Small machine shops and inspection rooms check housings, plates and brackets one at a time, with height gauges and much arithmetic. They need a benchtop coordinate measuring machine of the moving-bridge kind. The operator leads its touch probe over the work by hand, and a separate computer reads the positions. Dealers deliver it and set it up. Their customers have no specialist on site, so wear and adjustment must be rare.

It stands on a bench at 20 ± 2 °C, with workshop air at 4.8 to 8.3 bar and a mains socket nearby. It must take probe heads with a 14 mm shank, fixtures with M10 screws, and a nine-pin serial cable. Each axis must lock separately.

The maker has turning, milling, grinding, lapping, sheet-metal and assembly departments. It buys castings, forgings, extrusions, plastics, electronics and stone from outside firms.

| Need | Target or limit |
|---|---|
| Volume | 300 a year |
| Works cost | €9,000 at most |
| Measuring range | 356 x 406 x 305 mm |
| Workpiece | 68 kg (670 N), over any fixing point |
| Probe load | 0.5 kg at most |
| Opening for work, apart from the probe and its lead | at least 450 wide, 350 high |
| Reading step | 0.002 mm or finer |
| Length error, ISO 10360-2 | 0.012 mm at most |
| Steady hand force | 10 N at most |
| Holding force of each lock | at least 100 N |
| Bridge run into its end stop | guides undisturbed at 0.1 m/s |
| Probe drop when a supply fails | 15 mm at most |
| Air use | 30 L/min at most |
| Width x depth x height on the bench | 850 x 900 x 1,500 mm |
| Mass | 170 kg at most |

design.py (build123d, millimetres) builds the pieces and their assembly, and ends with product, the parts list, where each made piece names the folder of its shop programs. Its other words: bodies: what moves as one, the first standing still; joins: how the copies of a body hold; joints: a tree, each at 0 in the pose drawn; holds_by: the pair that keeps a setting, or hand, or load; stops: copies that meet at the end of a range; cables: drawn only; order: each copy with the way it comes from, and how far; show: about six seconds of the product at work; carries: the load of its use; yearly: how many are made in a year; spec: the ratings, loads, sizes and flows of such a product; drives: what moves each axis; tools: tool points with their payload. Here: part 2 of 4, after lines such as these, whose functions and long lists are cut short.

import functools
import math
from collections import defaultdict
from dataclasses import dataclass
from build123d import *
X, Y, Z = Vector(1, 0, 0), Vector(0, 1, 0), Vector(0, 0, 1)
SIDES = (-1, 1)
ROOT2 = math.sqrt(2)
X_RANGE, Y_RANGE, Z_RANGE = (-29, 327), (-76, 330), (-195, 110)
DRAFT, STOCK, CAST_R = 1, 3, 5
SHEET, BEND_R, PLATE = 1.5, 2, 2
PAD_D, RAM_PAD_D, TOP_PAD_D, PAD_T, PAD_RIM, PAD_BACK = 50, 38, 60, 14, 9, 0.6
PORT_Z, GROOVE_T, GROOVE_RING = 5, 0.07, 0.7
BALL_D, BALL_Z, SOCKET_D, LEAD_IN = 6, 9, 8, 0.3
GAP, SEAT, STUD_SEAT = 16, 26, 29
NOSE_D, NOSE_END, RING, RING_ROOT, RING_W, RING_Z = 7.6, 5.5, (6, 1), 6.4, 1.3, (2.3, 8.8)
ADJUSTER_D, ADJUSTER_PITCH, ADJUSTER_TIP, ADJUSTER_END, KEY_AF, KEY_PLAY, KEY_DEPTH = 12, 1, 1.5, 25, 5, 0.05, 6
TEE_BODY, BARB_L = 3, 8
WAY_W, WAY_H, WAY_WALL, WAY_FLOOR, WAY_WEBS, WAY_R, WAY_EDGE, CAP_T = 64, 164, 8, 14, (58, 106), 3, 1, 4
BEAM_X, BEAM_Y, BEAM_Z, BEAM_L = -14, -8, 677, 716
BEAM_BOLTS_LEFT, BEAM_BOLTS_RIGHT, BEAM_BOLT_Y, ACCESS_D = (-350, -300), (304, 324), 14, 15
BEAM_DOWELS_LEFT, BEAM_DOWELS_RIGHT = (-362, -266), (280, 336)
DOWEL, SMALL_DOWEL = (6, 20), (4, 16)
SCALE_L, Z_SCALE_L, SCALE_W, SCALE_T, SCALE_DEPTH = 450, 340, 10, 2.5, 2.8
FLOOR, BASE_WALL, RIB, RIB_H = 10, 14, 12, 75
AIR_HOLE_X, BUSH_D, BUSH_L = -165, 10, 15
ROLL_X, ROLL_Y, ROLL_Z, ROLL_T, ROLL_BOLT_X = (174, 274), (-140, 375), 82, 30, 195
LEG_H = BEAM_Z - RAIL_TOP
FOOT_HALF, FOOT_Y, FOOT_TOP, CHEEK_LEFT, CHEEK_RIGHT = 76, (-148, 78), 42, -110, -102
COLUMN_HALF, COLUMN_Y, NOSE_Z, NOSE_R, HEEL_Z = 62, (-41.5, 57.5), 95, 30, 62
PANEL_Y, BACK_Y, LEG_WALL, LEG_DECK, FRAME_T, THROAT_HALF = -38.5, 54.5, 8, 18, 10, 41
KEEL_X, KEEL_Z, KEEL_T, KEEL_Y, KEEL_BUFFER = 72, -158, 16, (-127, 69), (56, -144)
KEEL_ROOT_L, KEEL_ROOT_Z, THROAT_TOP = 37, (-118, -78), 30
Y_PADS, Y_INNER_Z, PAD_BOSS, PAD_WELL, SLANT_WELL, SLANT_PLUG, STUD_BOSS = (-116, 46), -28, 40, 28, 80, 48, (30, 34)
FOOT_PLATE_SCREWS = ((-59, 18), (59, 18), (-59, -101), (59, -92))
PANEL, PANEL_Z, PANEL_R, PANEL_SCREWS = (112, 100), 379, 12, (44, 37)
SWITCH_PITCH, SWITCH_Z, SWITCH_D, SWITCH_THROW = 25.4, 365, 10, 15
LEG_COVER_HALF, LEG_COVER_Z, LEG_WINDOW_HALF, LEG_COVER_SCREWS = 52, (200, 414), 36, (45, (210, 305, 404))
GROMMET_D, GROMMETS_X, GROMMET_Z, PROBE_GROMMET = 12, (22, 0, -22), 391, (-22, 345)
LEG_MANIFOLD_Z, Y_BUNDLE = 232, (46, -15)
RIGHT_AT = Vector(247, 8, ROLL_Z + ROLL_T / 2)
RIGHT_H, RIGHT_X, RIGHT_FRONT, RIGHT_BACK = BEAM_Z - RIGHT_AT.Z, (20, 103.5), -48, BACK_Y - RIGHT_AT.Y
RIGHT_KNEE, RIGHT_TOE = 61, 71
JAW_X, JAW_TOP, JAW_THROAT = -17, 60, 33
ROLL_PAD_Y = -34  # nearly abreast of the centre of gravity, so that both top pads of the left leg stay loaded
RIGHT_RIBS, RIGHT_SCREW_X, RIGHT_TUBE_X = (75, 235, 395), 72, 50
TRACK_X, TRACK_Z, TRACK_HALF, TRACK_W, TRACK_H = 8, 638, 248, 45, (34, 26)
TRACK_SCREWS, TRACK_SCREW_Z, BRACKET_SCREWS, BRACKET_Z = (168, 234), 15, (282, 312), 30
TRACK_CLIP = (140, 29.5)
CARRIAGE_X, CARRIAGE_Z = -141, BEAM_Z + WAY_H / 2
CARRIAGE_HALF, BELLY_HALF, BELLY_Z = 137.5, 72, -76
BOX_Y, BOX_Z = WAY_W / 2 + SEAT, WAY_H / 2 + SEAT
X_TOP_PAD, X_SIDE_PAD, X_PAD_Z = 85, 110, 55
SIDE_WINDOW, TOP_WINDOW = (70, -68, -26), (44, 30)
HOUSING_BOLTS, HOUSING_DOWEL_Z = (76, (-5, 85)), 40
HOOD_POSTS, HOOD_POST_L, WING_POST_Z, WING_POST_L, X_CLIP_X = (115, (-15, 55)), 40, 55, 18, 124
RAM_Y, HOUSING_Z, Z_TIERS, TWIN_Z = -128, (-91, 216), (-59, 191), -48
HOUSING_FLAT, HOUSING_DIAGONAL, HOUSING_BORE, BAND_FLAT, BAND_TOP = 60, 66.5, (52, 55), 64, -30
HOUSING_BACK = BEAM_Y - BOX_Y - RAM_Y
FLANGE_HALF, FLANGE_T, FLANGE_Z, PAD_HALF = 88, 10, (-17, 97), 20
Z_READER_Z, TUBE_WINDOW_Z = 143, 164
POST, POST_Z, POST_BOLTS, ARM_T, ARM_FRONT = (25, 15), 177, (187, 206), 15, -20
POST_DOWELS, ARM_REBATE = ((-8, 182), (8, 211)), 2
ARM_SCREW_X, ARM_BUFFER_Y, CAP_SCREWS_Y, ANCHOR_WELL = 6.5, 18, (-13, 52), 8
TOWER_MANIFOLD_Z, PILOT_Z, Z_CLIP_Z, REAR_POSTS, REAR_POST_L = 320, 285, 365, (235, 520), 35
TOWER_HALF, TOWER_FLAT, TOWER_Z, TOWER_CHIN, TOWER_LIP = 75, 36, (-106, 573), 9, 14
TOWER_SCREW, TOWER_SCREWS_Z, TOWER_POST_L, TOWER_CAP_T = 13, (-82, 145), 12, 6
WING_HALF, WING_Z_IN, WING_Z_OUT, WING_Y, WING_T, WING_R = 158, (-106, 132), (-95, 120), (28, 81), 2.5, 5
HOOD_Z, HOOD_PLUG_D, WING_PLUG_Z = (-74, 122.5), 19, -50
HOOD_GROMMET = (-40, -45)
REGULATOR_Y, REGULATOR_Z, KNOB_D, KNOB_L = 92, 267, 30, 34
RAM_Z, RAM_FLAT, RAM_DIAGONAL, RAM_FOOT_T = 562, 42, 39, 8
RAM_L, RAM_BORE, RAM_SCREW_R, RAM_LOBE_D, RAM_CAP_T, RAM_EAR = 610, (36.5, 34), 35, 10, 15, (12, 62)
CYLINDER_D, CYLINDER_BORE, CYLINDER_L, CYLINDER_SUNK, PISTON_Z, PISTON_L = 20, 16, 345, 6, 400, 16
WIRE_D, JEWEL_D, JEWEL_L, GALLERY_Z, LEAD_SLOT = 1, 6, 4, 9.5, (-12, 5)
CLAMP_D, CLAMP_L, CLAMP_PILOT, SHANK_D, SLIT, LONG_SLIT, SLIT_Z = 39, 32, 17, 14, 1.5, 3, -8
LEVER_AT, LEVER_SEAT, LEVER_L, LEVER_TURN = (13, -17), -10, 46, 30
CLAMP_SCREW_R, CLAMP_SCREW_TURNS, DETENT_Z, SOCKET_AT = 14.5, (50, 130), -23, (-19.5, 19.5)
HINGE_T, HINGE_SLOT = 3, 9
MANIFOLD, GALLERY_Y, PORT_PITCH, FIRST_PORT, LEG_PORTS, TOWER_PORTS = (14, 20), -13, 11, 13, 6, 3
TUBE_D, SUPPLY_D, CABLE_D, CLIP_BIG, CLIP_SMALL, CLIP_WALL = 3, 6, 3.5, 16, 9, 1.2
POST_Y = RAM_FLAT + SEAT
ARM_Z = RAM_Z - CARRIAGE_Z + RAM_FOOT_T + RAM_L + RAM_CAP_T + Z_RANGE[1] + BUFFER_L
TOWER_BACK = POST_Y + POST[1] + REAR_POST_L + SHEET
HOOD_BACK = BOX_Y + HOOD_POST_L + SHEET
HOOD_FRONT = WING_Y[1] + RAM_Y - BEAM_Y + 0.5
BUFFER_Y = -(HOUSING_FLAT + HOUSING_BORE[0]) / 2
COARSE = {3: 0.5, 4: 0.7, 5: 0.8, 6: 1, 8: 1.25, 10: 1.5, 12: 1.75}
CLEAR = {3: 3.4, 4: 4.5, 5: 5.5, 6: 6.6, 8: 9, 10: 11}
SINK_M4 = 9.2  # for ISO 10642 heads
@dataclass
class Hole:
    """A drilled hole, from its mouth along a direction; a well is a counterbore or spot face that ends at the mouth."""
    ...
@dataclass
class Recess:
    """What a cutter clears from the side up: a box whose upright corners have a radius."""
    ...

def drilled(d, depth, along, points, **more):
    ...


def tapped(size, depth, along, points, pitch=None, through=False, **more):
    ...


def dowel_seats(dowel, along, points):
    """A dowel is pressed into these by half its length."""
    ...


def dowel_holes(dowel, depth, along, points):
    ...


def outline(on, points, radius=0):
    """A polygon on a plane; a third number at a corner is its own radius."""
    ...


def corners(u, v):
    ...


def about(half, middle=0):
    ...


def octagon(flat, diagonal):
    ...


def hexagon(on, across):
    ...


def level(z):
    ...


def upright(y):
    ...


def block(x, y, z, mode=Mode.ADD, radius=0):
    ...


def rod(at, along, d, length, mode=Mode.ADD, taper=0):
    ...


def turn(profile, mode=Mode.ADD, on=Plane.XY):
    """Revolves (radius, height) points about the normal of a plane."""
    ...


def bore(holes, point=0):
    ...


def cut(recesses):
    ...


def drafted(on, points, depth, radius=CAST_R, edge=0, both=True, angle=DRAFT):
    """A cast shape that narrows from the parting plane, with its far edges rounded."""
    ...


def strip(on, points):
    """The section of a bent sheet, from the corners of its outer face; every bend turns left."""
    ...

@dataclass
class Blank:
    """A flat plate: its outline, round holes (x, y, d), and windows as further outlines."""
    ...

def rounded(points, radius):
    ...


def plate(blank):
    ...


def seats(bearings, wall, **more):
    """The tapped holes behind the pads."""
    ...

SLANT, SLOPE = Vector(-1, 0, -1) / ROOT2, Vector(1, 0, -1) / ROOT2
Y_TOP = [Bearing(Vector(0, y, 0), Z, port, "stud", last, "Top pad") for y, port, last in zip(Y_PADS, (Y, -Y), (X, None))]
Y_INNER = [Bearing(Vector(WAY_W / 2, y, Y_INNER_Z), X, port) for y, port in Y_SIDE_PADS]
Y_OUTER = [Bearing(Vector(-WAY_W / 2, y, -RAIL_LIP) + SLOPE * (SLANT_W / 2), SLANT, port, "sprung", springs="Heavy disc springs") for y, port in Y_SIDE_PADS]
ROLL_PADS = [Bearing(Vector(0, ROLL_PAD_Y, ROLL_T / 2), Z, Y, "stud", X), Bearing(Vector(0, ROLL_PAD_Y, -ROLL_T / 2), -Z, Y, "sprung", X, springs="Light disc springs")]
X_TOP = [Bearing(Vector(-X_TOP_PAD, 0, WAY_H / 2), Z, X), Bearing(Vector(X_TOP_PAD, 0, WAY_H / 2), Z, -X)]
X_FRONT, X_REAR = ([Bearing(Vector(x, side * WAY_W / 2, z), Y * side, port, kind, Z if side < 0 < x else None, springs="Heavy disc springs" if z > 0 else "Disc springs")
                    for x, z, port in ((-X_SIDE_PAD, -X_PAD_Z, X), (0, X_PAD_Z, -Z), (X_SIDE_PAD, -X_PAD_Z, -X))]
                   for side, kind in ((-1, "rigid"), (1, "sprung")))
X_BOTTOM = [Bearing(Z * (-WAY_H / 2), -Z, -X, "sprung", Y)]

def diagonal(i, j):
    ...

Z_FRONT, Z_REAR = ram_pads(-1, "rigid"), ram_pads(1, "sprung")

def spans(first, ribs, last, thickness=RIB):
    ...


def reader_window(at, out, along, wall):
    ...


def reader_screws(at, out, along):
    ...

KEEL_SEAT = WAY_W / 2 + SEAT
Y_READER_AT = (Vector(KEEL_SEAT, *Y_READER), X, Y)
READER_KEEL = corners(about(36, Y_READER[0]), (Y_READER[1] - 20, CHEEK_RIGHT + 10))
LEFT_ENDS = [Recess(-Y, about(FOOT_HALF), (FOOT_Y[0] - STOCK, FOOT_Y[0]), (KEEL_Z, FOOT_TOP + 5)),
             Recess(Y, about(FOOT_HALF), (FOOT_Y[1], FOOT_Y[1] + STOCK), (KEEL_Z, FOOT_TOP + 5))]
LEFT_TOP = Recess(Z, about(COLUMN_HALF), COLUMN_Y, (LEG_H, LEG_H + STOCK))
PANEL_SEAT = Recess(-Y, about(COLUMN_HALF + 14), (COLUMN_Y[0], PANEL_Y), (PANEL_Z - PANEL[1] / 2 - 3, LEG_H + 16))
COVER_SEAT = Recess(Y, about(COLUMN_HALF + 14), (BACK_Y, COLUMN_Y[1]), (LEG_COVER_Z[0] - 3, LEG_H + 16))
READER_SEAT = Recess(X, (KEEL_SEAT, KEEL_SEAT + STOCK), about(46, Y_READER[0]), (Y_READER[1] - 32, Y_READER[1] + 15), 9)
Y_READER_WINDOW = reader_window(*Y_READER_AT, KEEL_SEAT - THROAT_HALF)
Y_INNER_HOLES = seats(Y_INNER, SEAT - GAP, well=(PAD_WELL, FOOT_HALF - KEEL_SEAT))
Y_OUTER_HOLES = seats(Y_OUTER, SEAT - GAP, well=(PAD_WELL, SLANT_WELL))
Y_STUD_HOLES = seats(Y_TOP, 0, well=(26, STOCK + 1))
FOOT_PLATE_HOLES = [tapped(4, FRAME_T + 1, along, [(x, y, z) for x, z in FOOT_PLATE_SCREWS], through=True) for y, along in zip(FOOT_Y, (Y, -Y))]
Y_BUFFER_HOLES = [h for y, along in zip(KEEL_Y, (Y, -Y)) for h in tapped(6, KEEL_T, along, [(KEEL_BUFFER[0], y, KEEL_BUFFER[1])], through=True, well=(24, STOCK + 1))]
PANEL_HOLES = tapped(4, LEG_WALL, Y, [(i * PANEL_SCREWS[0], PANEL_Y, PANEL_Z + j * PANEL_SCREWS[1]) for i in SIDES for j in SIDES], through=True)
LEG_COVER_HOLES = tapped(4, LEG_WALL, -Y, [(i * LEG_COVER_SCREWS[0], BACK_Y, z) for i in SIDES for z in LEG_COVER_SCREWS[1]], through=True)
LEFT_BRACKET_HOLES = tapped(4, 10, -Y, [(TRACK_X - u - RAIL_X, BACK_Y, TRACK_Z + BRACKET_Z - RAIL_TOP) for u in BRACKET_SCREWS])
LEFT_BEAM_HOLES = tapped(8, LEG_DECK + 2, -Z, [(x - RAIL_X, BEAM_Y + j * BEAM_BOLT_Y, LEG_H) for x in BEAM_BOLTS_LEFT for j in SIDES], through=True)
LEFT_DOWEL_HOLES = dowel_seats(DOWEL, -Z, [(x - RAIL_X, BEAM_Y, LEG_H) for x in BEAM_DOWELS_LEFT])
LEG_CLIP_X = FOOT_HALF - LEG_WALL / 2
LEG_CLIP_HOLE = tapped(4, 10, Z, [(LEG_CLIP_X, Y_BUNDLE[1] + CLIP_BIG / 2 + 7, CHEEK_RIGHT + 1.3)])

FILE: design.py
def keel(end, face, way):
    """A root in the cheek, and under it the leg that carries a buffer."""
    inner, (low, high) = end + way * (STOCK + KEEL_ROOT_L), KEEL_ROOT_Z
    rough, rear = face - way * STOCK, face + way * KEEL_T
    step = [(inner, low), (rear, low)] if inner != rear else []
    return [(end, high), (inner, high, 3), *step, (rear, KEEL_Z), (rough, KEEL_Z), (rough, low, 3), (end, low)]


def slant_boss(bearing):
    """A wedge that reaches from the outer cheek into the rail's vee."""
    upper, tip = (bearing.at + SLANT * GAP + SLOPE * reach for reach in (-PAD_WELL / 2 - 2, ADJUSTER_D))
    lower = tip - Z * ((PAD_BOSS / 2 - ADJUSTER_D) * ROOT2)
    root = lower + SLANT * ((FOOT_HALF + lower.X) * ROOT2)
    return outline(upright(bearing.at.Y), [(root.X, upper.Z + 1), *[(p.X, p.Z, CAST_R) for p in (upper, tip, lower)], (root.X, root.Z)])


@functools.cache
def left_leg_body():
    """The outside of the casting, drawn to both sides from its middle plane."""
    front, back = FOOT_Y[0] - STOCK, FOOT_Y[1] + STOCK
    column = [(front, 0, 0), (back, 0, 0), (back, FOOT_TOP - 1, 0), (COLUMN_Y[1], HEEL_Z, 15), (COLUMN_Y[1], LEG_H + STOCK, 0),
              (COLUMN_Y[0], LEG_H + STOCK, 0), (COLUMN_Y[0], NOSE_Z, NOSE_R), (front, FOOT_TOP - 1, 0)]
    with BuildPart() as leg:
        for side, cheek in ((-1, CHEEK_LEFT), (1, CHEEK_RIGHT)):
            add(drafted(Plane.YZ, corners((front, back), (cheek, FOOT_TOP + 1)), side * FOOT_HALF, 0, both=False))
        fillet([e for e in leg.edges().filter_by(Axis.Y).group_by(Axis.Z)[-2]], CAST_R)
        add(drafted(Plane.YZ, column, COLUMN_HALF, 0))
        for end, face, way in zip((front, back), KEEL_Y, (1, -1)):
            add(drafted(Plane.YZ, keel(end, face, way), KEEL_X, 0, both=False))
        add(drafted(Plane.YZ, READER_KEEL, KEEL_SEAT + STOCK, both=False))
        for b in Y_INNER:
            rod(b.at + b.out * (FOOT_HALF - WAY_W / 2), -b.out, PAD_WELL - 2 * STOCK + 1, FOOT_HALF - KEEL_SEAT - STOCK, Mode.SUBTRACT, 3)
    return leg.part


@functools.cache
def left_leg_core():
    """The tunnel, the hollow column and both windows, with their prints."""
    wall = LEG_WALL + 2.5
    column = [(FOOT_Y[0] + 20, 20), (COLUMN_Y[1] - wall, 20), (COLUMN_Y[1] - wall, LEG_H - LEG_DECK), (COLUMN_Y[0] + wall, LEG_H - LEG_DECK),
              (COLUMN_Y[0] + wall, NOSE_Z - 6, NOSE_R), (FOOT_Y[0] + 20, FOOT_TOP)]
    with BuildPart() as core:
        add(drafted(Plane.YZ, corners((FOOT_Y[0] + FRAME_T - 1, FOOT_Y[1] - FRAME_T + 1), (CHEEK_LEFT - 4, FOOT_TOP - LEG_WALL)), FOOT_HALF - LEG_WALL, 7, 4))
        add(drafted(Plane.YZ, column, COLUMN_HALF - LEG_WALL, 7, 4))
        for b in Y_INNER:
            rod(b.at + b.out * GAP, b.out, PAD_BOSS, FOOT_HALF, Mode.SUBTRACT, -DRAFT)
        for solid in (READER_KEEL, *[corners(sorted((y, y + way * KEEL_ROOT_L)), KEEL_ROOT_Z) for y, way in zip(FOOT_Y, (1, -1))]):
            add(drafted(Plane.YZ.offset(THROAT_HALF - 1), solid, FOOT_HALF, both=False, angle=0), mode=Mode.SUBTRACT)
        block((LEG_CLIP_X - 7, FOOT_HALF), about(7, LEG_CLIP_HOLE[0].at.Y), (CHEEK_RIGHT - 1, CHEEK_RIGHT + 18), Mode.SUBTRACT)
        add(drafted(Plane.YZ, corners((FOOT_Y[0] - 40, FOOT_Y[1] + 40), (KEEL_Z - 30, THROAT_TOP)), THROAT_HALF, 7))
        for b in Y_OUTER:
            extrude(slant_boss(b), PAD_BOSS / 2, both=True, mode=Mode.SUBTRACT)
        for b in Y_TOP:
            block(about(STUD_BOSS[0] / 2), about(STUD_BOSS[0] / 2, b.at.Y), (STUD_SEAT - STOCK, STUD_SEAT - STOCK + STUD_BOSS[1]), Mode.SUBTRACT, 8)
        add(drafted(Plane.YZ, corners((COLUMN_Y[0] - 40, 0), (SWITCH_Z - 17, PANEL_Z + 28)), LEG_WINDOW_HALF + 1, 7, 4))
        add(drafted(Plane.YZ, corners((20, COLUMN_Y[1] + 40), (LEG_COVER_Z[0] + 12, LEG_COVER_Z[1] - 10)), LEG_WINDOW_HALF, 7, 4))
    return core.part


def make_left_leg():
    with BuildPart() as leg:
        add(left_leg_body())
        add(left_leg_core(), mode=Mode.SUBTRACT)
        cut([*LEFT_ENDS, LEFT_TOP, PANEL_SEAT, COVER_SEAT, READER_SEAT, Y_READER_WINDOW])
        bore(Y_INNER_HOLES + Y_OUTER_HOLES + Y_STUD_HOLES + FOOT_PLATE_HOLES[0] + FOOT_PLATE_HOLES[1] + Y_BUFFER_HOLES + PANEL_HOLES
             + LEG_COVER_HOLES + LEFT_BRACKET_HOLES + LEFT_BEAM_HOLES + LEFT_DOWEL_HOLES + LEG_CLIP_HOLE + reader_screws(*Y_READER_AT))
    return leg.part


RAIL_GAP = WAY_W / 2 + 4
FOOT_PLATE = Blank(PLATE, [(-FOOT_HALF, CHEEK_LEFT, 3), (-RAIL_GAP, CHEEK_LEFT, 2), (-RAIL_GAP, 5, 3), (RAIL_GAP, 5, 3), (RAIL_GAP, CHEEK_RIGHT, 2),
                           (FOOT_HALF, CHEEK_RIGHT, 3), (FOOT_HALF, FOOT_TOP, CAST_R), (-FOOT_HALF, FOOT_TOP, CAST_R)], [(*p, CLEAR[4]) for p in FOOT_PLATE_SCREWS])


def make_foot_plate():
    with BuildPart() as cover:
        plate(FOOT_PLATE)
    return cover.part


SWITCHES_X = [i * SWITCH_PITCH for i in (-1, 0, 1)]
SWITCH_PANEL = Blank(PLATE, rounded(corners(about(PANEL[0] / 2), about(PANEL[1] / 2)), PANEL_R),
                     [*[(h.at.X, h.at.Z - PANEL_Z, CLEAR[4]) for h in PANEL_HOLES], *[(x, SWITCH_Z - PANEL_Z, SWITCH_D + 0.3) for x in SWITCHES_X]])


def make_switch_panel():
    with BuildPart() as panel:
        plate(SWITCH_PANEL)
    return panel.part


def manifold_length(ports):
    return 2 * FIRST_PORT + PORT_PITCH * (ports - 1)


def manifold_screws(ports):
    return tapped(3, 6, -Y, [(0, 0, z) for z in (10, manifold_length(ports) - 8)])


def manifold_holes(ports):
    """The gallery is drilled from both ends, the inlet and the plug; then the outlets."""
    length = manifold_length(ports)
    ends = [Hole(Vector(0, GALLERY_Y, z), along, 4.2, length / 2 + 0.5, 5, COARSE[5], 6) for z, along in ((0, Z), (length, -Z))]
    return ends + tapped(3, 5.5, Y, [(0, -MANIFOLD[1], FIRST_PORT + PORT_PITCH * k) for k in range(ports)], through=True)


def manifold(ports):
    block(about(MANIFOLD[0] / 2), (-MANIFOLD[1], 0), (0, manifold_length(ports)))
    bore(manifold_holes(ports) + manifold_screws(ports))


def make_leg_manifold():
    with BuildPart() as body:
        manifold(LEG_PORTS)
    return body.part


def make_tower_manifold():
    with BuildPart() as body:
        manifold(TOWER_PORTS)
    return body.part


LEG_GROMMETS = [*[(x, GROMMET_Z) for x in GROMMETS_X], PROBE_GROMMET]
LEFT_COVER = Blank(PLATE, rounded(corners(about(LEG_COVER_HALF), LEG_COVER_Z), 5),
                   [*[(h.at.X, h.at.Z, CLEAR[4]) for h in LEG_COVER_HOLES], *[(*p, GROMMET_D) for p in LEG_GROMMETS],
                    *[(0, LEG_MANIFOLD_Z + h.at.Z, CLEAR[3]) for h in manifold_screws(LEG_PORTS)]])


def make_left_leg_cover():
    with BuildPart() as cover:
        plate(LEFT_COVER)
    return cover.part


JAW_LOW, JAW_HIGH = -ROLL_T / 2 - GAP, ROLL_T / 2 + STUD_SEAT
RIGHT_SOLE = -ROLL_T / 2 - SEAT
RIGHT_EDGE = [(JAW_X - 1, RIGHT_SOLE - STOCK - 2), (RIGHT_TOE, RIGHT_SOLE - STOCK - 2), (RIGHT_X[1], RIGHT_KNEE, 40), (RIGHT_X[1], RIGHT_H + STOCK + 2),
              (RIGHT_X[0], RIGHT_H + STOCK + 2), (RIGHT_X[0], JAW_TOP + 2, 8), (JAW_X - 1, JAW_TOP + 2)]
RIGHT_BACK_FACE = Recess(Y, (JAW_X - 1, RIGHT_X[1]), (RIGHT_BACK, RIGHT_BACK + STOCK), (RIGHT_SOLE - 6, RIGHT_H + 6))
RIGHT_DEPTH = (RIGHT_FRONT - 0.5, RIGHT_BACK)
RIGHT_SIDES = [Recess(Y, (RIGHT_X[0] - 14, RIGHT_X[1] + 14), RIGHT_DEPTH, (RIGHT_H, RIGHT_H + 22)),
               Recess(Y, (JAW_X - 16, RIGHT_TOE + 18), RIGHT_DEPTH, (RIGHT_SOLE - 22, RIGHT_SOLE)),
               Recess(Y, (JAW_X - 16, JAW_THROAT + 2), RIGHT_DEPTH, (JAW_LOW, JAW_HIGH), 11)]
RIGHT_NOTCHES = [Recess(Y, about(7, RIGHT_TUBE_X), (RIGHT_BACK - 22, RIGHT_BACK), about(14, z), 5.5) for z in RIGHT_RIBS]
RIGHT_PAD_HOLES = tapped(ADJUSTER_D, JAW_TOP + 2 - JAW_HIGH, Z, [(0, ROLL_PAD_Y, JAW_HIGH)], ADJUSTER_PITCH, through=True) + seats(ROLL_PADS[1:], SEAT - GAP)
RIGHT_TUBE_HOLES = drilled(8, 26, X, [(JAW_THROAT - 4, ROLL_PAD_Y + PAD_D / 2 + TEE_BODY, j * (ROLL_T / 2 + PORT_Z - 1)) for j in SIDES])
RIGHT_COVER_HOLES = tapped(4, 10, -Y, [(RIGHT_SCREW_X, RIGHT_BACK, z) for z in RIGHT_RIBS])
RIGHT_BRACKET_HOLES = tapped(4, 10, -Y, [(TRACK_X + u - RIGHT_AT.X, RIGHT_BACK, TRACK_Z + BRACKET_Z - RIGHT_AT.Z) for u in BRACKET_SCREWS])
RIGHT_BEAM_HOLES = tapped(8, LEG_DECK + 2, -Z, [(x - RIGHT_AT.X, BEAM_Y + j * BEAM_BOLT_Y - RIGHT_AT.Y, RIGHT_H) for x in BEAM_BOLTS_RIGHT for j in SIDES], through=True)
RIGHT_DOWEL_HOLES = dowel_seats(DOWEL, -Z, [(x - RIGHT_AT.X, BEAM_Y - RIGHT_AT.Y, RIGHT_H) for x in BEAM_DOWELS_RIGHT])
RIGHT_PARTING, RIGHT_ROUGH_BACK = RIGHT_FRONT + 3, RIGHT_BACK + STOCK
RIGHT_INSIDE = (RIGHT_X[0] + LEG_WALL, RIGHT_X[1] - LEG_WALL)
RIGHT_GROMMET = (RIGHT_TUBE_X, RIGHT_H - 44)


@functools.cache
def right_leg_casting():
    """A channel with ribs that opens to the back, and a jaw round the roll rail."""
    on, depth = upright(RIGHT_ROUGH_BACK), RIGHT_ROUGH_BACK - RIGHT_FRONT
    lowest = [(JAW_THROAT + 10, JAW_LOW - 1), (RIGHT_TOE - 5, JAW_LOW - 1), (RIGHT_INSIDE[1], RIGHT_RIBS[0] - RIB / 2), (JAW_THROAT + 10, RIGHT_RIBS[0] - RIB / 2)]
    with BuildPart() as leg:
        add(drafted(upright(RIGHT_PARTING), RIGHT_EDGE, RIGHT_PARTING - RIGHT_FRONT, edge=2, both=False))
        add(drafted(upright(RIGHT_PARTING), RIGHT_EDGE, RIGHT_PARTING - RIGHT_ROUGH_BACK, both=False))
        for pocket in [lowest, *[corners(RIGHT_INSIDE, z) for z in spans(0, RIGHT_RIBS, RIGHT_H - LEG_DECK)[1:]]]:
            add(drafted(on, pocket, depth - LEG_WALL, 8, 4, both=False), mode=Mode.SUBTRACT)
        add(drafted(on, corners((JAW_X - 30, JAW_THROAT), (JAW_LOW + 2, JAW_HIGH - 2)), depth, 10, both=False), mode=Mode.SUBTRACT)
    return leg.part


def make_right_leg():
    with BuildPart() as leg:
        add(right_leg_casting())
        cut([RIGHT_BACK_FACE, *RIGHT_SIDES, *RIGHT_NOTCHES])
        bore(RIGHT_PAD_HOLES + RIGHT_TUBE_HOLES + RIGHT_COVER_HOLES + RIGHT_BRACKET_HOLES + RIGHT_BEAM_HOLES + RIGHT_DOWEL_HOLES)
    return leg.part


RIGHT_COVER = Blank(PLATE, rounded([(JAW_THROAT + 4, RIGHT_SOLE + 3), (RIGHT_TOE - 2, RIGHT_SOLE + 3), (RIGHT_X[1] - 3, RIGHT_KNEE + 2), (RIGHT_X[1] - 3, RIGHT_H - LEG_DECK + 0.5),
                                    (RIGHT_X[0] + 3, RIGHT_H - LEG_DECK + 0.5), (RIGHT_X[0] + 3, JAW_TOP), (JAW_THROAT + 4, JAW_TOP - 10)], 4),
                    [*[(h.at.X, h.at.Z, CLEAR[4]) for h in RIGHT_COVER_HOLES], (*RIGHT_GROMMET, GROMMET_D)])


def make_right_leg_cover():
    with BuildPart() as cover:
        plate(RIGHT_COVER)
    return cover.part


TRACK_SECTION = [(0, TRACK_H[0]), (0, 0), (TRACK_W, 0), (TRACK_W, TRACK_H[1])]
TRACK_HOLES = drilled(CLEAR[4], SHEET + 1, Y, [(i * u, 0, TRACK_SCREW_Z) for i in SIDES for u in TRACK_SCREWS])
TRACK_CLIP_HOLE = drilled(CLEAR[4], SHEET + 1, Z, [(TRACK_CLIP[0], TRACK_CLIP[1] - CLIP_BIG / 2 - 7, 0)])


def make_cable_track():
    with BuildPart() as track:
        extrude(strip(Plane.YZ, TRACK_SECTION), TRACK_HALF, both=True)
        bore(TRACK_HOLES + TRACK_CLIP_HOLE)
    return track.part


TRACK_BRACKET = Blank(PLATE, rounded([(TRACK_SCREWS[0] - 8, 2), (TRACK_HALF - 4, 2), (TRACK_HALF - 4, BRACKET_Z - 7), (BRACKET_SCREWS[1] + 8, BRACKET_Z - 7),
                                      (BRACKET_SCREWS[1] + 8, BRACKET_Z + 7), (TRACK_SCREWS[0] - 8, BRACKET_Z + 7)], 3),
                      [*[(u, TRACK_SCREW_Z, CLEAR[4]) for u in TRACK_SCREWS], *[(u, BRACKET_Z, CLEAR[4]) for u in BRACKET_SCREWS]])


def make_track_bracket():
    with BuildPart() as bracket:
        plate(TRACK_BRACKET)
    return bracket.part


# ---------------------------------------------------------------- carriage

X_READER_AT = (Vector(0, BOX_Y, 0), Y, X)
BOX_X, BOX_WALL = about(CARRIAGE_HALF + STOCK), SEAT - GAP
BOX_OUT_Y, BOX_OUT_Z = about(BOX_Y + STOCK), about(BOX_Z + STOCK)
CARRIAGE_FACES = [Recess(Y, BOX_X, (BOX_Y, BOX_OUT_Y[1]), BOX_OUT_Z), Recess(-Y, BOX_X, (BOX_OUT_Y[0], -BOX_Y), BOX_OUT_Z),
                  Recess(Z, BOX_X, BOX_OUT_Y, (BOX_Z, BOX_OUT_Z[1])), Recess(-Z, about(BELLY_HALF + STOCK), BOX_OUT_Y, (BOX_OUT_Z[0], -BOX_Z)),
                  Recess(X, (CARRIAGE_HALF, BOX_X[1]), BOX_OUT_Y, BOX_OUT_Z), Recess(-X, (BOX_X[0], -CARRIAGE_HALF), BOX_OUT_Y, BOX_OUT_Z)]
CARRIAGE_STEPS = [Recess(-Z, tuple(sorted((i * BELLY_HALF, i * (CARRIAGE_HALF + 14)))), about(BOX_Y + 14), (BOX_OUT_Z[0], BELLY_Z)) for i in SIDES]
X_READER_WINDOW = reader_window(*X_READER_AT, BOX_WALL)
TOP_OPENING = Recess(Z, about(TOP_WINDOW[0]), about(TOP_WINDOW[1]), (BOX_Z - BOX_WALL - 2, BOX_Z), 12)
X_PAD_HOLES = seats(X_TOP + X_FRONT + X_REAR + X_BOTTOM, BOX_WALL)
HOUSING_BOLT_HOLES = tapped(6, BOX_WALL, Y, [(i * HOUSING_BOLTS[0], -BOX_Y, z) for i in SIDES for z in HOUSING_BOLTS[1]], through=True)
DOWEL_HOLES = dowel_seats(DOWEL, Y, [(i * HOUSING_BOLTS[0], -BOX_Y, HOUSING_DOWEL_Z) for i in SIDES])
HOOD_POST_HOLES = tapped(4, BOX_WALL, -Y, [(i * HOOD_POSTS[0], BOX_Y, z) for i in SIDES for z in HOOD_POSTS[1]], through=True)
WING_POST_HOLES = [tapped(4, 8, X * -i, [(i * CARRIAGE_HALF, BOX_WALL / 2 - BOX_Y, j * WING_POST_Z) for j in SIDES]) for i in SIDES]
X_BUFFER_HOLES = [h for i in SIDES for h in tapped(4, 10, X * -i, [(i * BELLY_HALF, 0, BOX_WALL / 2 - BOX_Z)])]
SMALL_TAB, X_AIR_Y, X_SIGNAL_Z = CLIP_SMALL / 2 + 7, 51, 97
X_CLIP_HOLES = (tapped(4, BOX_WALL, -Z, [(X_CLIP_X, X_AIR_Y - SMALL_TAB, BOX_Z)], through=True)
                + tapped(4, BOX_WALL, -Y, [(X_CLIP_X, BOX_Y, X_SIGNAL_Z - SMALL_TAB)], through=True))


@functools.cache
def carriage_body():
    """The outside of the casting, drawn to front and back."""
    end, belly, step = BOX_X[1], BELLY_HALF + STOCK, BELLY_Z - STOCK
    edge = [(-belly, BOX_OUT_Z[0]), (belly, BOX_OUT_Z[0]), (belly, step), (end, step), (end, BOX_OUT_Z[1]), (-end, BOX_OUT_Z[1]), (-end, step), (-belly, step)]
    return drafted(Plane.XZ, edge, BOX_OUT_Y[1])


@functools.cache
def carriage_core():
    """The tunnel for the beam and a window in each side, with their prints."""
    with BuildPart() as core:
        add(drafted(Plane.XZ, corners(about(CARRIAGE_HALF + 45), about(WAY_H / 2 + GAP + 0.5)), WAY_W / 2 + GAP, 8, 5))
        add(drafted(Plane.XZ, corners(about(SIDE_WINDOW[0]), SIDE_WINDOW[1:]), BOX_OUT_Y[1] + 10, 12))
    return core.part


def make_carriage():
    with BuildPart() as carriage:
        add(carriage_body())
        add(carriage_core(), mode=Mode.SUBTRACT)
        cut([*CARRIAGE_FACES, *CARRIAGE_STEPS, X_READER_WINDOW, TOP_OPENING])
        bore(X_PAD_HOLES + HOUSING_BOLT_HOLES + DOWEL_HOLES + HOOD_POST_HOLES + WING_POST_HOLES[0] + WING_POST_HOLES[1] + X_BUFFER_HOLES
             + X_CLIP_HOLES + reader_screws(*X_READER_AT))
    return carriage.part


Z_READER_AT = (Vector(0, POST_Y, Z_READER_Z), Y, -Z)
HOUSING_ENDS = [Recess(Z, about(HOUSING_FLAT), about(POST_Y + STOCK), (HOUSING_Z[1], HOUSING_Z[1] + STOCK)),
                Recess(-Z, about(BAND_FLAT), about(POST_Y + STOCK), (HOUSING_Z[0] - STOCK, HOUSING_Z[0]))]
HOUSING_JOINT = Recess(Y, about(FLANGE_HALF + 14), (HOUSING_BACK, POST_Y + STOCK + 1), (HOUSING_Z[0] - 16, BOX_Z + 0.5))
POST_SEAT = Recess(Y, about(PAD_HALF + 4), (POST_Y, POST_Y + STOCK + 1), (BOX_Z, HOUSING_Z[1] + STOCK))
Z_READER_WINDOW = reader_window(*Z_READER_AT, POST_Y - HOUSING_BORE[0])
TUBE_WINDOW = Recess(X, (HOUSING_BORE[0] - 3, HOUSING_FLAT), about(18), about(13, TUBE_WINDOW_Z), 6)
NUT_WINDOW = Recess(Y, about(14), (HOUSING_BORE[0] - 1, HOUSING_BACK), about(14, X_PAD_Z), 12)
Z_PAD_HOLES = seats(Z_FRONT + Z_REAR, BOX_WALL, well=(26, STOCK))
TOWER_POST_HOLES = [h for i in SIDES for h in tapped(4, BOX_WALL, -diagonal(i, -1), [diagonal(i, -1) * (RAM_DIAGONAL + SEAT) + diagonal(i, 1) * TOWER_SCREW + Z * z
                                                                                     for z in TOWER_SCREWS_Z], through=True, well=(11, STOCK))]
FLANGE_HOLES = drilled(CLEAR[6], FLANGE_T + 4, Y, [(h.at.X, HOUSING_BACK - FLANGE_T, h.at.Z) for h in HOUSING_BOLT_HOLES], well=(14, STOCK))
FLANGE_DOWEL_HOLES = dowel_holes(DOWEL, FLANGE_T + 6, -Y, [(h.at.X, HOUSING_BACK, h.at.Z) for h in DOWEL_HOLES])
POST_BOLT_HOLES = tapped(6, POST_Y - HOUSING_BORE[0], -Y, [(0, POST_Y, z) for z in POST_BOLTS], through=True)
POST_DOWEL_SEATS = dowel_seats(SMALL_DOWEL, -Y, [(x, POST_Y, z) for x, z in POST_DOWELS])
Z_BUFFER_HOLE = tapped(4, 10, -Z, [(0, BUFFER_Y, HOUSING_Z[1])])


def housing_section(flat):
    lean, half, back = math.tan(math.radians(DRAFT)), HOUSING_DIAGONAL * ROOT2 - flat, HOUSING_BACK + STOCK
    right = [(half, -flat), (flat, -half), (flat, half), (HOUSING_DIAGONAL * ROOT2 - back, back)]
    return outline(level(HOUSING_Z[0] - STOCK), [(0, -flat - half * lean, 0), *right, (0, back + half * lean, 0), *[(-x, y) for x, y in right[::-1]]], CAST_R)


@functools.cache
def housing_body():
    """The outside of the casting, drawn to left and right; a band at its lower end widens the seats of the twin pads."""
    back, bottom = HOUSING_BACK + STOCK, HOUSING_Z[0] - STOCK
    with BuildPart() as housing:
        extrude(housing_section(BAND_FLAT), BAND_TOP - bottom, dir=Z)
        add(drafted(Plane.YZ, corners(about(2 * HOUSING_FLAT), (2 * bottom, BAND_TOP)), 2 * FLANGE_HALF, 0), mode=Mode.INTERSECT)
        extrude(housing_section(HOUSING_FLAT), HOUSING_Z[1] + STOCK - bottom, dir=Z)
        add(drafted(Plane.YZ, corners((HOUSING_BACK - FLANGE_T - 3, back + 1), about((FLANGE_Z[1] - FLANGE_Z[0]) / 2 + 2, sum(FLANGE_Z) / 2)), FLANGE_HALF, 3))
        add(drafted(Plane.YZ, corners((HOUSING_BORE[0], POST_Y + STOCK), (BOX_Z - STOCK, HOUSING_Z[1] + STOCK)), PAD_HALF, 0))
        add(drafted(Plane.YZ, corners(about(2 * HOUSING_FLAT), (HOUSING_Z[0] - STOCK, HOUSING_Z[1] + STOCK)), 2 * FLANGE_HALF, 0), mode=Mode.INTERSECT)
    return housing.part


@functools.cache
def housing_core():
    with BuildPart() as core:
        extrude(outline(level(HOUSING_Z[0] - 45), octagon(*HOUSING_BORE), 8), HOUSING_Z[1] - HOUSING_Z[0] + 90, dir=Z)
    return core.part


def make_ram_housing():
    with BuildPart() as housing:
        add(housing_body())
        add(housing_core(), mode=Mode.SUBTRACT)
        cut([*HOUSING_ENDS, HOUSING_JOINT, POST_SEAT, Z_READER_WINDOW, TUBE_WINDOW, NUT_WINDOW])
        bore(Z_PAD_HOLES + TOWER_POST_HOLES + FLANGE_HOLES + FLANGE_DOWEL_HOLES + POST_BOLT_HOLES + POST_DOWEL_SEATS + Z_BUFFER_HOLE + reader_screws(*Z_READER_AT))
    return housing.part


# The post's sizes count from the middle of its lower front edge
POST_AT, POST_L = Vector(0, POST_Y, POST_Z), ARM_Z + ARM_REBATE - POST_Z
POST_FOOT_HOLES = drilled(CLEAR[6], POST[1] + 1, -Y, [(0, POST[1], z - POST_Z) for z in POST_BOLTS])
POST_DOWEL_HOLES = dowel_holes(SMALL_DOWEL, SMALL_DOWEL[1] / 2 + 3, Y, [(x, 0, z - POST_Z) for x, z in POST_DOWELS])
POST_TOP_HOLES = tapped(4, 14, -Z, [(i * ARM_SCREW_X, POST[1] / 2, POST_L) for i in SIDES])
POST_BACK_HOLES = tapped(4, 8, -Y, [(0, POST[1], z - POST_Z) for z in REAR_POSTS])
PILOT_HOLES = tapped(3, 10, -Y, [(0, POST[1], PILOT_Z - POST_Z + j * 8) for j in SIDES])
POST_SIDE_HOLES = drilled(CLEAR[3], POST[0] + 1, X, [(-POST[0] / 2, POST[1] / 2, TOWER_MANIFOLD_Z - POST_Z + h.at.Z) for h in manifold_screws(TOWER_PORTS)])
Z_CLIP_HOLE = tapped(4, 8, -Y, [(-7, POST[1], Z_CLIP_Z - POST_Z)])


def make_wire_post():
    with BuildPart() as post:
        block(about(POST[0] / 2), (0, POST[1]), (0, POST_L))
        bore(POST_FOOT_HOLES + POST_DOWEL_HOLES + POST_TOP_HOLES + POST_BACK_HOLES + PILOT_HOLES + POST_SIDE_HOLES + Z_CLIP_HOLE)
    return post.part


ARM_SCREW_HOLES = drilled(CLEAR[4], ARM_T - 4, -Z, [(h.at.X, POST_Y + h.at.Y, ARM_T - 5) for h in POST_TOP_HOLES], well=(8, 5))
ARM_SEAT = Recess(-Z, about(POST[0] / 2), (POST_Y, POST_Y + POST[1]), (0, ARM_REBATE))
WIRE_HOLE = drilled(4, ARM_T - ANCHOR_WELL + 1, -Z, [(0, 0, ARM_T - ANCHOR_WELL)], well=(12, ANCHOR_WELL))
ARM_BUFFER_HOLE = tapped(4, ARM_T, Z, [(0, ARM_BUFFER_Y, 0)], through=True)
TOWER_CAP_HOLES = tapped(4, ARM_T, -Z, [(0, y, ARM_T) for y in CAP_SCREWS_Y], through=True)


def make_wire_arm():
    """Its rebate squares it to the post; the anchor floats in its well and finds the ram's axis."""
    with BuildPart() as arm:
        block(about(POST[0] / 2), (ARM_FRONT, POST_Y + POST[1]), (0, ARM_T))
        cut([ARM_SEAT])
        bore(ARM_SCREW_HOLES + WIRE_HOLE + ARM_BUFFER_HOLE + TOWER_CAP_HOLES)
    return arm.part


ANCHOR_L = ANCHOR_WELL - 0.1
ANCHOR_PROFILE = [(0, 0), (4.75, 0), (4.75, 2), (1.5, 2), (1.5, ANCHOR_L - 0.3), (1.2, ANCHOR_L), (0, ANCHOR_L)]


def make_wire_anchor():
    """A ferrule that is crimped on the wire; the tower cap shuts it in."""
    with BuildPart() as anchor:
        turn(ANCHOR_PROFILE)
        rod((0, 0, 0), Z, WIRE_D, ANCHOR_L, Mode.SUBTRACT)
    return anchor.part


# ---------------------------------------------------------------- covers

TOWER_SEAM, TOWER_SILL = HOUSING_BACK, HOOD_Z[1] + 0.5

TOWER_SECTION = [(-TOWER_HALF, TOWER_SEAM), (-TOWER_HALF, -TOWER_FLAT), (-TOWER_FLAT, -TOWER_HALF), (TOWER_FLAT, -TOWER_HALF), (TOWER_HALF, -TOWER_FLAT), (TOWER_HALF, TOWER_SEAM)]
TOWER_HOLES = [Hole(h.at - h.along * (TOWER_POST_L + SHEET), h.along, CLEAR[4], SHEET + 1) for h in TOWER_POST_HOLES]


def make_tower_cover():
    """A front flat between two facets."""
    bottom, lip = TOWER_Z[0], TOWER_LIP - TOWER_FLAT
    side = [(-TOWER_HALF - 1, bottom + TOWER_CHIN), (-TOWER_HALF + SHEET / 2, bottom + TOWER_CHIN), (-TOWER_FLAT, bottom), (lip, bottom), (lip, TOWER_SILL, 3),
            (TOWER_SEAM, TOWER_SILL), (TOWER_SEAM, TOWER_Z[1]), (-TOWER_HALF - 1, TOWER_Z[1])]
    with BuildPart() as cover:
        extrude(strip(level(bottom), TOWER_SECTION), TOWER_Z[1] - bottom, dir=Z)
        extrude(outline(Plane.YZ, side), TOWER_HALF + 1, both=True, mode=Mode.INTERSECT)
        bore(TOWER_HOLES)
    return cover.part


REAR_SECTION = [(TOWER_HALF, TOWER_SEAM + 0.5), (TOWER_HALF, TOWER_BACK), (-TOWER_HALF, TOWER_BACK), (-TOWER_HALF, TOWER_SEAM + 0.5)]
REAR_HOLES = drilled(CLEAR[4], SHEET + 1, -Y, [(0, TOWER_BACK, z) for z in REAR_POSTS])
REGULATOR_HOLE = drilled(16.3, SHEET + 1, -X, [(TOWER_HALF, REGULATOR_Y, REGULATOR_Z)])


def make_tower_back():
    with BuildPart() as cover:
        extrude(strip(level(TOWER_SILL), REAR_SECTION), TOWER_Z[1] - TOWER_SILL, dir=Z)
        bore(REAR_HOLES + REGULATOR_HOLE)
    return cover.part


CAP_SPIGOT, CAP_PLAY, CAP_CHAMFER = TOWER_Z[1] + 0.5 - ARM_Z - ARM_T, 0.4, 2
CAP_HOLES = drilled(CLEAR[4], CAP_SPIGOT + TOWER_CAP_T + 1, -Z, [(0, y, CAP_SPIGOT + TOWER_CAP_T) for y in CAP_SCREWS_Y])


def tower_plan(inset):
    half, flat, back = TOWER_HALF - inset, TOWER_FLAT - inset * (ROOT2 - 1), TOWER_BACK - inset
    return rounded([(flat, -half), (half, -flat), (half, back), (-half, back), (-half, -flat), (-flat, -half)], BEND_R + SHEET)


def make_tower_cap():
    """Its spigot holds both tower covers in line"""
    with BuildPart() as cap:
        extrude(outline(Plane.XY, tower_plan(SHEET + CAP_PLAY)), CAP_SPIGOT, dir=Z)
        extrude(outline(level(CAP_SPIGOT), tower_plan(0)), TOWER_CAP_T, dir=Z)
        chamfer(cap.edges().group_by(Axis.Z)[-1], CAP_CHAMFER)
        bore(CAP_HOLES)
    return cap.part


WING_IN = TOWER_HALF + 0.5
WING_SWEEP = math.atan2(WING_Y[0] + TOWER_FLAT, WING_HALF - WING_IN)
WING_NORMAL = Vector(math.sin(WING_SWEEP), -math.cos(WING_SWEEP), 0)
WING_PLUG_AT = Vector(X_SIDE_PAD, (X_SIDE_PAD - WING_IN) * math.tan(WING_SWEEP) - TOWER_FLAT, WING_PLUG_Z)
WING_PLUG_HOLE = drilled(HOOD_PLUG_D, WING_T + 2, -WING_NORMAL, [WING_PLUG_AT])


def wing_holes(side):
    return drilled(CLEAR[4], WING_T + 2, X * -side, [(side * WING_HALF, h.at.Y + BEAM_Y - RAM_Y, h.at.Z) for h in WING_POST_HOLES[1]])


def wing_form(inset, inward=5, behind=20):
    """The right wing as a solid, inset from its outer face, and carried on past its two trimmed edges."""
    root, tip, run = WING_IN - inward, WING_HALF - inset, WING_HALF - WING_IN

    def edge(x, at_root, at_tip, way):
        slope = (at_tip - at_root) / run
        return x, at_root + slope * (x - WING_IN) + way * inset * math.hypot(1, slope)

    face = [edge(x, WING_Z_IN[k], WING_Z_OUT[k], 1 - 2 * k) for x, k in ((root, 0), (tip, 0), (tip, 1), (root, 1))]
    plan = [*[edge(x, -TOWER_FLAT, WING_Y[0], 1) for x in (root, tip)], (tip, WING_Y[1] + behind), (root, WING_Y[1] + behind)]
    with BuildPart() as form:
        extrude(outline(Plane.XZ, face), 2 * TOWER_HALF, both=True)
        extrude(outline(Plane.XY, plan), 2 * TOWER_HALF, both=True, mode=Mode.INTERSECT)
        fillet([e for e in form.edges() if e.center().X > root + 1 and e.center().Y < WING_Y[1] + behind - 1], WING_R - inset)
    return form.part


@functools.cache
def wing_shell():
    with BuildPart() as wing:
        add(wing_form(0))
        add(wing_form(WING_T, 6, 21), mode=Mode.SUBTRACT)
        block((WING_IN, 2 * WING_HALF), (-2 * TOWER_HALF, WING_Y[1]), about(2 * TOWER_HALF), Mode.INTERSECT)
    return wing.part


def make_right_wing():
    """The large hole lets a key reach the adjuster behind it."""
    with BuildPart() as wing:
        add(wing_shell())
        bore(wing_holes(1) + WING_PLUG_HOLE)
    return wing.part


def make_left_wing():
    with BuildPart() as wing:
        add(mirror(wing_shell(), Plane.YZ, mode=Mode.PRIVATE))
        bore(wing_holes(-1))
    return wing.part


HOOD_FOLD = BEND_R + SHEET
HOOD_TOP_HALF, HOOD_FLAP_TOP = WING_HALF - HOOD_FOLD - 0.5, HOOD_Z[1] - HOOD_FOLD - 0.5
HOOD_NOTCH = (TOWER_HALF - 2, TOWER_BACK - 3 + RAM_Y - BEAM_Y)
HOOD_BEAM = (WAY_W / 2 + 7, WAY_H / 2 + 4)
HOOD_SLOT = ((42, 76), (HOOD_BEAM[1] + 4, HOOD_FLAP_TOP))
HOOD_HOLES = drilled(CLEAR[4], SHEET + 1, -Y, [(h.at.X, HOOD_BACK, h.at.Z) for h in HOOD_POST_HOLES]) + drilled(GROMMET_D, SHEET + 1, -Y, [(HOOD_GROMMET[0], HOOD_BACK, HOOD_GROMMET[1])])


def make_hood():
    """Covers the carriage's top and back."""
    with BuildPart() as hood:
        extrude(strip(Plane.YZ, [(HOOD_BACK, HOOD_Z[0]), (HOOD_BACK, HOOD_Z[1]), (HOOD_FRONT, HOOD_Z[1])]), HOOD_TOP_HALF, both=True)
        extrude(strip(level(HOOD_Z[0]), [(WING_HALF, HOOD_FRONT), (WING_HALF, HOOD_BACK), (-WING_HALF, HOOD_BACK), (-WING_HALF, HOOD_FRONT)]), HOOD_FLAP_TOP - HOOD_Z[0], dir=Z)
        block(about(HOOD_NOTCH[0]), (HOOD_FRONT, HOOD_NOTCH[1]), about(5, HOOD_Z[1]), Mode.SUBTRACT)
        block(about(WING_HALF), (HOOD_FRONT, HOOD_BEAM[0]), (HOOD_Z[0], HOOD_BEAM[1]), Mode.SUBTRACT)
        block((WING_HALF - 3, WING_HALF), (HOOD_FRONT, HOOD_SLOT[0][1]), (HOOD_SLOT[1][0] - 5, HOOD_SLOT[1][1]), Mode.SUBTRACT)
        bore(HOOD_HOLES)
    return hood.part


# ---------------------------------------------------------------- ram

RAM_SCREWS = [(RAM_SCREW_R, 0), (0, RAM_SCREW_R), (-RAM_SCREW_R, 0), (0, -RAM_SCREW_R)]
Z_SCALE_Z = CARRIAGE_Z + Z_READER_Z - sum(Z_RANGE) / 2 - RAM_Z - RAM_FOOT_T
Z_SCALE_RECESS = Recess(Y, about(SCALE_W / 2 + 1), (RAM_FLAT - SCALE_DEPTH, RAM_FLAT), about(Z_SCALE_L / 2 + 6, Z_SCALE_Z), 4.5)
RAM_END_HOLES = [tapped(4, 12, along, [(*p, z) for p in RAM_SCREWS]) for z, along in ((0, Z), (RAM_L, -Z))]


def ram_inside():
    """The void of the extrusion, with a lobe for each screw; the walls of the ways are thick enough to stay flat under their pads"""
    with BuildSketch() as void:
        Polygon(*octagon(*RAM_BORE), align=None)
        with Locations(*RAM_SCREWS):
            Circle(RAM_LOBE_D / 2, mode=Mode.SUBTRACT)
        fillet(void.vertices(), 2)
    return void.sketch


def make_ram():
    with BuildPart() as ram:
        extrude(outline(Plane.XY, octagon(RAM_FLAT, RAM_DIAGONAL)), RAM_L, dir=Z)
        extrude(ram_inside(), RAM_L, dir=Z, mode=Mode.SUBTRACT)
        cut([Z_SCALE_RECESS])
        bore(RAM_END_HOLES[0] + RAM_END_HOLES[1])
    return ram.part


RAM_PLATE = rounded(octagon(RAM_FLAT - 0.3, RAM_DIAGONAL - 0.3), 2)
CLAMP_SCREWS = [(CLAMP_SCREW_R * math.cos(math.radians(a)), CLAMP_SCREW_R * math.sin(math.radians(a))) for a in CLAMP_SCREW_TURNS]
RAM_FOOT_HOLES = drilled(CLEAR[4], RAM_FOOT_T + 1, Z, [(*p, 0) for p in RAM_SCREWS], sink=SINK_M4)
CLAMP_BOLT_HOLES = drilled(CLEAR[4], RAM_FOOT_T + 1, Z, [(*p, 0) for p in CLAMP_SCREWS])
CLAMP_PILOT_HOLE = drilled(CLAMP_PILOT, RAM_FOOT_T + 1, Z, [(0, 0, 0)], ream=True, sink=CLAMP_PILOT + 0.6)
SOCKET_HOLE = tapped(12, RAM_FOOT_T, Z, [(*SOCKET_AT, 0)], 1, through=True)


def make_ram_foot():
    with BuildPart() as foot:
        extrude(outline(Plane.XY, RAM_PLATE), RAM_FOOT_T, dir=Z)
        bore(RAM_FOOT_HOLES + CLAMP_BOLT_HOLES + CLAMP_PILOT_HOLE + SOCKET_HOLE)
    return foot.part


RAM_CAP_EDGE = [(RAM_EAR[0], -RAM_EAR[1], 4), (RAM_EAR[0], -RAM_FLAT - 1, 7), *RAM_PLATE[1:7], (-RAM_EAR[0], -RAM_FLAT - 1, 7), (-RAM_EAR[0], -RAM_EAR[1], 4)]
RAM_CAP_HOLES = drilled(CLEAR[4], RAM_CAP_T + 1, -Z, [(*p, RAM_CAP_T) for p in RAM_SCREWS], sink=SINK_M4)
JEWEL_HOLE = drilled(JEWEL_D, RAM_CAP_T - CYLINDER_SUNK + 2, Z, [(0, 0, CYLINDER_SUNK)], ream=True, well=(CYLINDER_D + 0.1, CYLINDER_SUNK))
CAP_GALLERY = [Hole(diagonal(-1, 1) * (RAM_DIAGONAL - 0.3) + Z * GALLERY_Z, diagonal(1, -1), 4.2, RAM_DIAGONAL - 1.5, 5, COARSE[5], 6)]
LEAD_WAY = Recess(-Z, (-RAM_FLAT - 8, -18), about(LEAD_SLOT[1] / 2 + 0.5, LEAD_SLOT[0]), (0, LEAD_SLOT[1] + 2), 2.8)


def make_ram_cap():
    """Carries the cylinder and leads the air to it."""
    with BuildPart() as cap:
        extrude(outline(Plane.XY, RAM_CAP_EDGE), RAM_CAP_T, dir=Z)
        cut([LEAD_WAY])
        bore(RAM_CAP_HOLES + JEWEL_HOLE + CAP_GALLERY)
    return cap.part


CLAMP_PILOT_L = 5
CLAMP_PROFILE = [(0, -CLAMP_L), (CLAMP_D / 2 - 1, -CLAMP_L), (CLAMP_D / 2, 1 - CLAMP_L), (CLAMP_D / 2, 0), (CLAMP_PILOT / 2 - 0.02, 0),
                 (CLAMP_PILOT / 2 - 0.02, CLAMP_PILOT_L - 0.5), (CLAMP_PILOT / 2 - 0.52, CLAMP_PILOT_L), (0, CLAMP_PILOT_L)]
CLAMP_TOP_HOLES = tapped(4, 10, -Z, [(*p, 0) for p in CLAMP_SCREWS])
LEVER_HOLES = (drilled(CLEAR[5], -LEVER_SEAT, Y, [(LEVER_AT[0], LEVER_SEAT, LEVER_AT[1])], well=(12, 10))
               + tapped(5, 16, Y, [(LEVER_AT[0], LONG_SLIT / 2, LEVER_AT[1])], through=True))
DETENT_HOLE = tapped(5, (CLAMP_D - SHANK_D) / 2 + 1, -Y, [(0, CLAMP_D / 2, DETENT_Z)], through=True)
HINGE_RELIEF = Recess(-Z, (HINGE_T - CLAMP_D / 2, 2), about(HINGE_SLOT / 2), (-CLAMP_L, SLIT_Z), 4.4)


def make_probe_clamp():
    """For a probe shank of 14 mm: the front jaw is slit free, and swings on a thin web at the left."""
    with BuildPart() as clamp:
        turn(CLAMP_PROFILE)
        bore(drilled(SHANK_D, CLAMP_L + CLAMP_PILOT_L, Z, [(0, 0, -CLAMP_L)], sink=SHANK_D + 1) + CLAMP_TOP_HOLES + LEVER_HOLES + DETENT_HOLE)
        cut([HINGE_RELIEF])
        block(about(CLAMP_D), (-CLAMP_D, HINGE_SLOT / 2), (SLIT_Z - SLIT, SLIT_Z), Mode.SUBTRACT)
        block((0, CLAMP_D), about(LONG_SLIT / 2), (-CLAMP_L, SLIT_Z), Mode.SUBTRACT)
    return clamp.part


# ---------------------------------------------------------------- bought parts

SOCKET_HEAD = {3: (5.5, 2.5), 4: (7, 3), 6: (10, 5), 8: (13, 6), 10: (16, 8)}
BUTTON_HEAD = {3: (5.7, 1.65, 2), 4: (7.6, 2.2, 2.5)}
NUTS = {3: (5.5, 2.4), 4: (7, 3.2), 8: (13, 4), 10: (16, 5), 12: (18, 6), 16: (24, 8)}


def stem(d, length):
    return [(0, -length), (d / 2 - 0.4, -length), (d / 2, 0.4 - length), (d / 2, 0)]


def make_cap_screw(d, length):
    head, key = SOCKET_HEAD[d]
    with BuildPart() as screw:
        turn([*stem(d, length), (head / 2, 0), (head / 2, d * 0.9), (head / 2 - d * 0.1, d), (0, d)])
        extrude(hexagon(level(d), key), d * 0.55, dir=-Z, mode=Mode.SUBTRACT)
    return screw.part


def make_button_screw(d, length):
    head, high, key = BUTTON_HEAD[d]
    with BuildPart() as screw:
        turn([*stem(d, length), (head / 2, 0), (head / 2, high * 0.15), (head * 0.45, high * 0.4), (head * 0.21, high), (0, high)])
        extrude(hexagon(level(high), key), high * 0.6, dir=-Z, mode=Mode.SUBTRACT)
    return screw.part


def make_sunk_screw(length):
    with BuildPart() as screw:
        turn([*stem(4, length)[:3], (2, -2.48), (4.48, 0), (0, 0)])
        extrude(hexagon(Plane.XY, 2.5), 1.8, dir=-Z, mode=Mode.SUBTRACT)
    return screw.part


def make_set_screw(d, length):
    with BuildPart() as screw:
        turn([*stem(d, length), (0, 0)])
        extrude(hexagon(Plane.XY, d / 2), d * 0.6, dir=-Z, mode=Mode.SUBTRACT)
    return screw.part


def make_hexagon_bolt(length):
    with BuildPart() as bolt:
        turn([*stem(10, length), (0, 0)])
        extrude(hexagon(Plane.XY, 16), 6.4, dir=Z)
    return bolt.part


def make_nut(d):
    across, high = NUTS[d]
    with BuildPart() as nut:
        extrude(hexagon(Plane.XY, across), high, dir=Z)
        turn([(d / 2, 0), (across / 2, 0), (across * 0.6, across * 0.07), (across * 0.6, high - across * 0.07), (across / 2, high), (d / 2, high)], Mode.INTERSECT)
    return nut.part


def make_round(*profile):
    with BuildPart() as piece:
        turn(profile)
    return piece.part


def make_sleeve(outer, inner, low, high):
    return make_round(*corners((inner / 2, outer / 2), (low, high)))


def make_dowel(d, length):
    return make_round((0, 0), (0.4 * d, 0), (d / 2, 0.1 * d), (d / 2, length - 0.1 * d), (0.4 * d, length), (0, length))


def make_o_ring():
    with BuildPart() as ring:
        Torus(sum(RING) / 2, RING[1] / 2)
    return ring.part


def make_supply_jack():
    return make_round((0, -13), (3.25, -13), (3.25, -8), (4, -8), (4, 0), (5, 0), (5, 2), (2.8, 2), (2.8, -7), (0, -7))


def make_probe_socket():
    return make_round((0, -14), (4, -14), (4, -10), (6, -10), (6, 0), (7.5, 0), (7.5, 2), (4.5, 2), (4.5, -3), (0, -3))


def make_probe_plug():
    return make_round((0, -5), (4.5, -5), (4.5, 0), (6, 0), (6, 14), (3, 22), (0, 22))


def make_ball_plunger():
    reach = (CLAMP_D - SHANK_D) / 2
    return make_round((0, -reach - 1.4), (1.2, -reach - 0.2), (1.5, 1 - reach), (2.5, 1 - reach), (2.5, 0), (0, 0))


def make_ball():
    with BuildPart() as ball:
        Sphere(BALL_D / 2)
    return ball.part


def make_disc_springs(count, thick, room):
    step = (room + 0.3) / count
    lift = step - thick
    with BuildPart() as stack:
        for k in range(count):
            outer, inner = (lift, 0) if k % 2 else (0, lift)
            low = k * step
            turn([(4, low + outer), (4, low + outer + thick), (3.8, low + outer + thick), (2.3, low + inner + thick), (2.1, low + inner + thick),
                  (2.1, low + inner), (2.3, low + inner), (3.8, low + outer)])
    return stack.part


def make_tee(arms=SIDES, d=3):
    with BuildPart() as tee:
        turn([*stem(d, 4), (0, 0)])
        block(about(TEE_BODY), about(TEE_BODY), (0, 2 * TEE_BODY))
        for side in arms:
            rod((0, 0, TEE_BODY), X * side, 2.4, BARB_L)
        for side in arms:
            rod((-0.7 * side, 0, TEE_BODY), X * side, 1.4, BARB_L + 1, Mode.SUBTRACT)
        rod((0, 0, TEE_BODY), -Z, 1.2, TEE_BODY + 4, Mode.SUBTRACT)
    return tee.part


def make_barb(d, across, tube, length=BARB_L, thread=4, passage=None):
    with BuildPart() as barb:
        turn([*stem(d, thread), (tube / 2, 0), (tube / 2, length), (0, length)])
        extrude(hexagon(Plane.XY, across), length * 0.35, dir=Z)
        rod((0, 0, length), -Z, passage or min(tube, d) * 0.6, length + thread, Mode.SUBTRACT)
    return barb.part


def make_blanking_plug():
    with BuildPart() as plug:
        turn([*stem(5, 4), (0, 0)])
        extrude(hexagon(Plane.XY, 7), 3, dir=Z)
    return plug.part


def make_standoff(length):
    with BuildPart() as standoff:
        turn([*stem(4, 6), (0, 0)])
        extrude(hexagon(Plane.XY, 7), length, dir=Z)
        rod((0, 0, length), -Z, 4, 8, Mode.SUBTRACT)
    return standoff.part


def make_jack_post():
    with BuildPart() as post:
        turn([*stem(3, 8), (0, 0)])
        extrude(hexagon(Plane.XY, 4.75), 5, dir=Z)
        rod((0, 0, 5), -Z, 2.85, 4, Mode.SUBTRACT)
    return post.part


def make_buffer(d, length, stud):
    return make_round(*stem(stud, 2 * stud), (d / 2, 0), (d / 2, length, 1.5), (0, length))


def make_plug(hole):
    """Its thin skirt is squeezed by the hole."""
    r = hole / 2
    return make_round((0, 0), (0, -1), (r - 0.9, -1), (r - 0.9, -6), (r - 0.3, -6), (r + 0.15, -4.5), (r + 0.15, 0))


def make_hose_bush():
    r, bore_r = BUSH_D / 2 + 0.2, SUPPLY_D / 2 + 0.2
    return make_round((bore_r, -BUSH_L), (r - 0.6, -BUSH_L), (r, 2 - BUSH_L), (r, 0), (r + 2.5, 0), (r + 2.5, 2), (bore_r, 2))


def make_grommet(sheet):
    r = GROMMET_D / 2
    return make_round((4.5, -1.5), (r + 2, -1.5), (r + 2, 0), (r, 0), (r, sheet), (r + 2, sheet), (r + 2, sheet + 1.5), (4.5, sheet + 1.5))
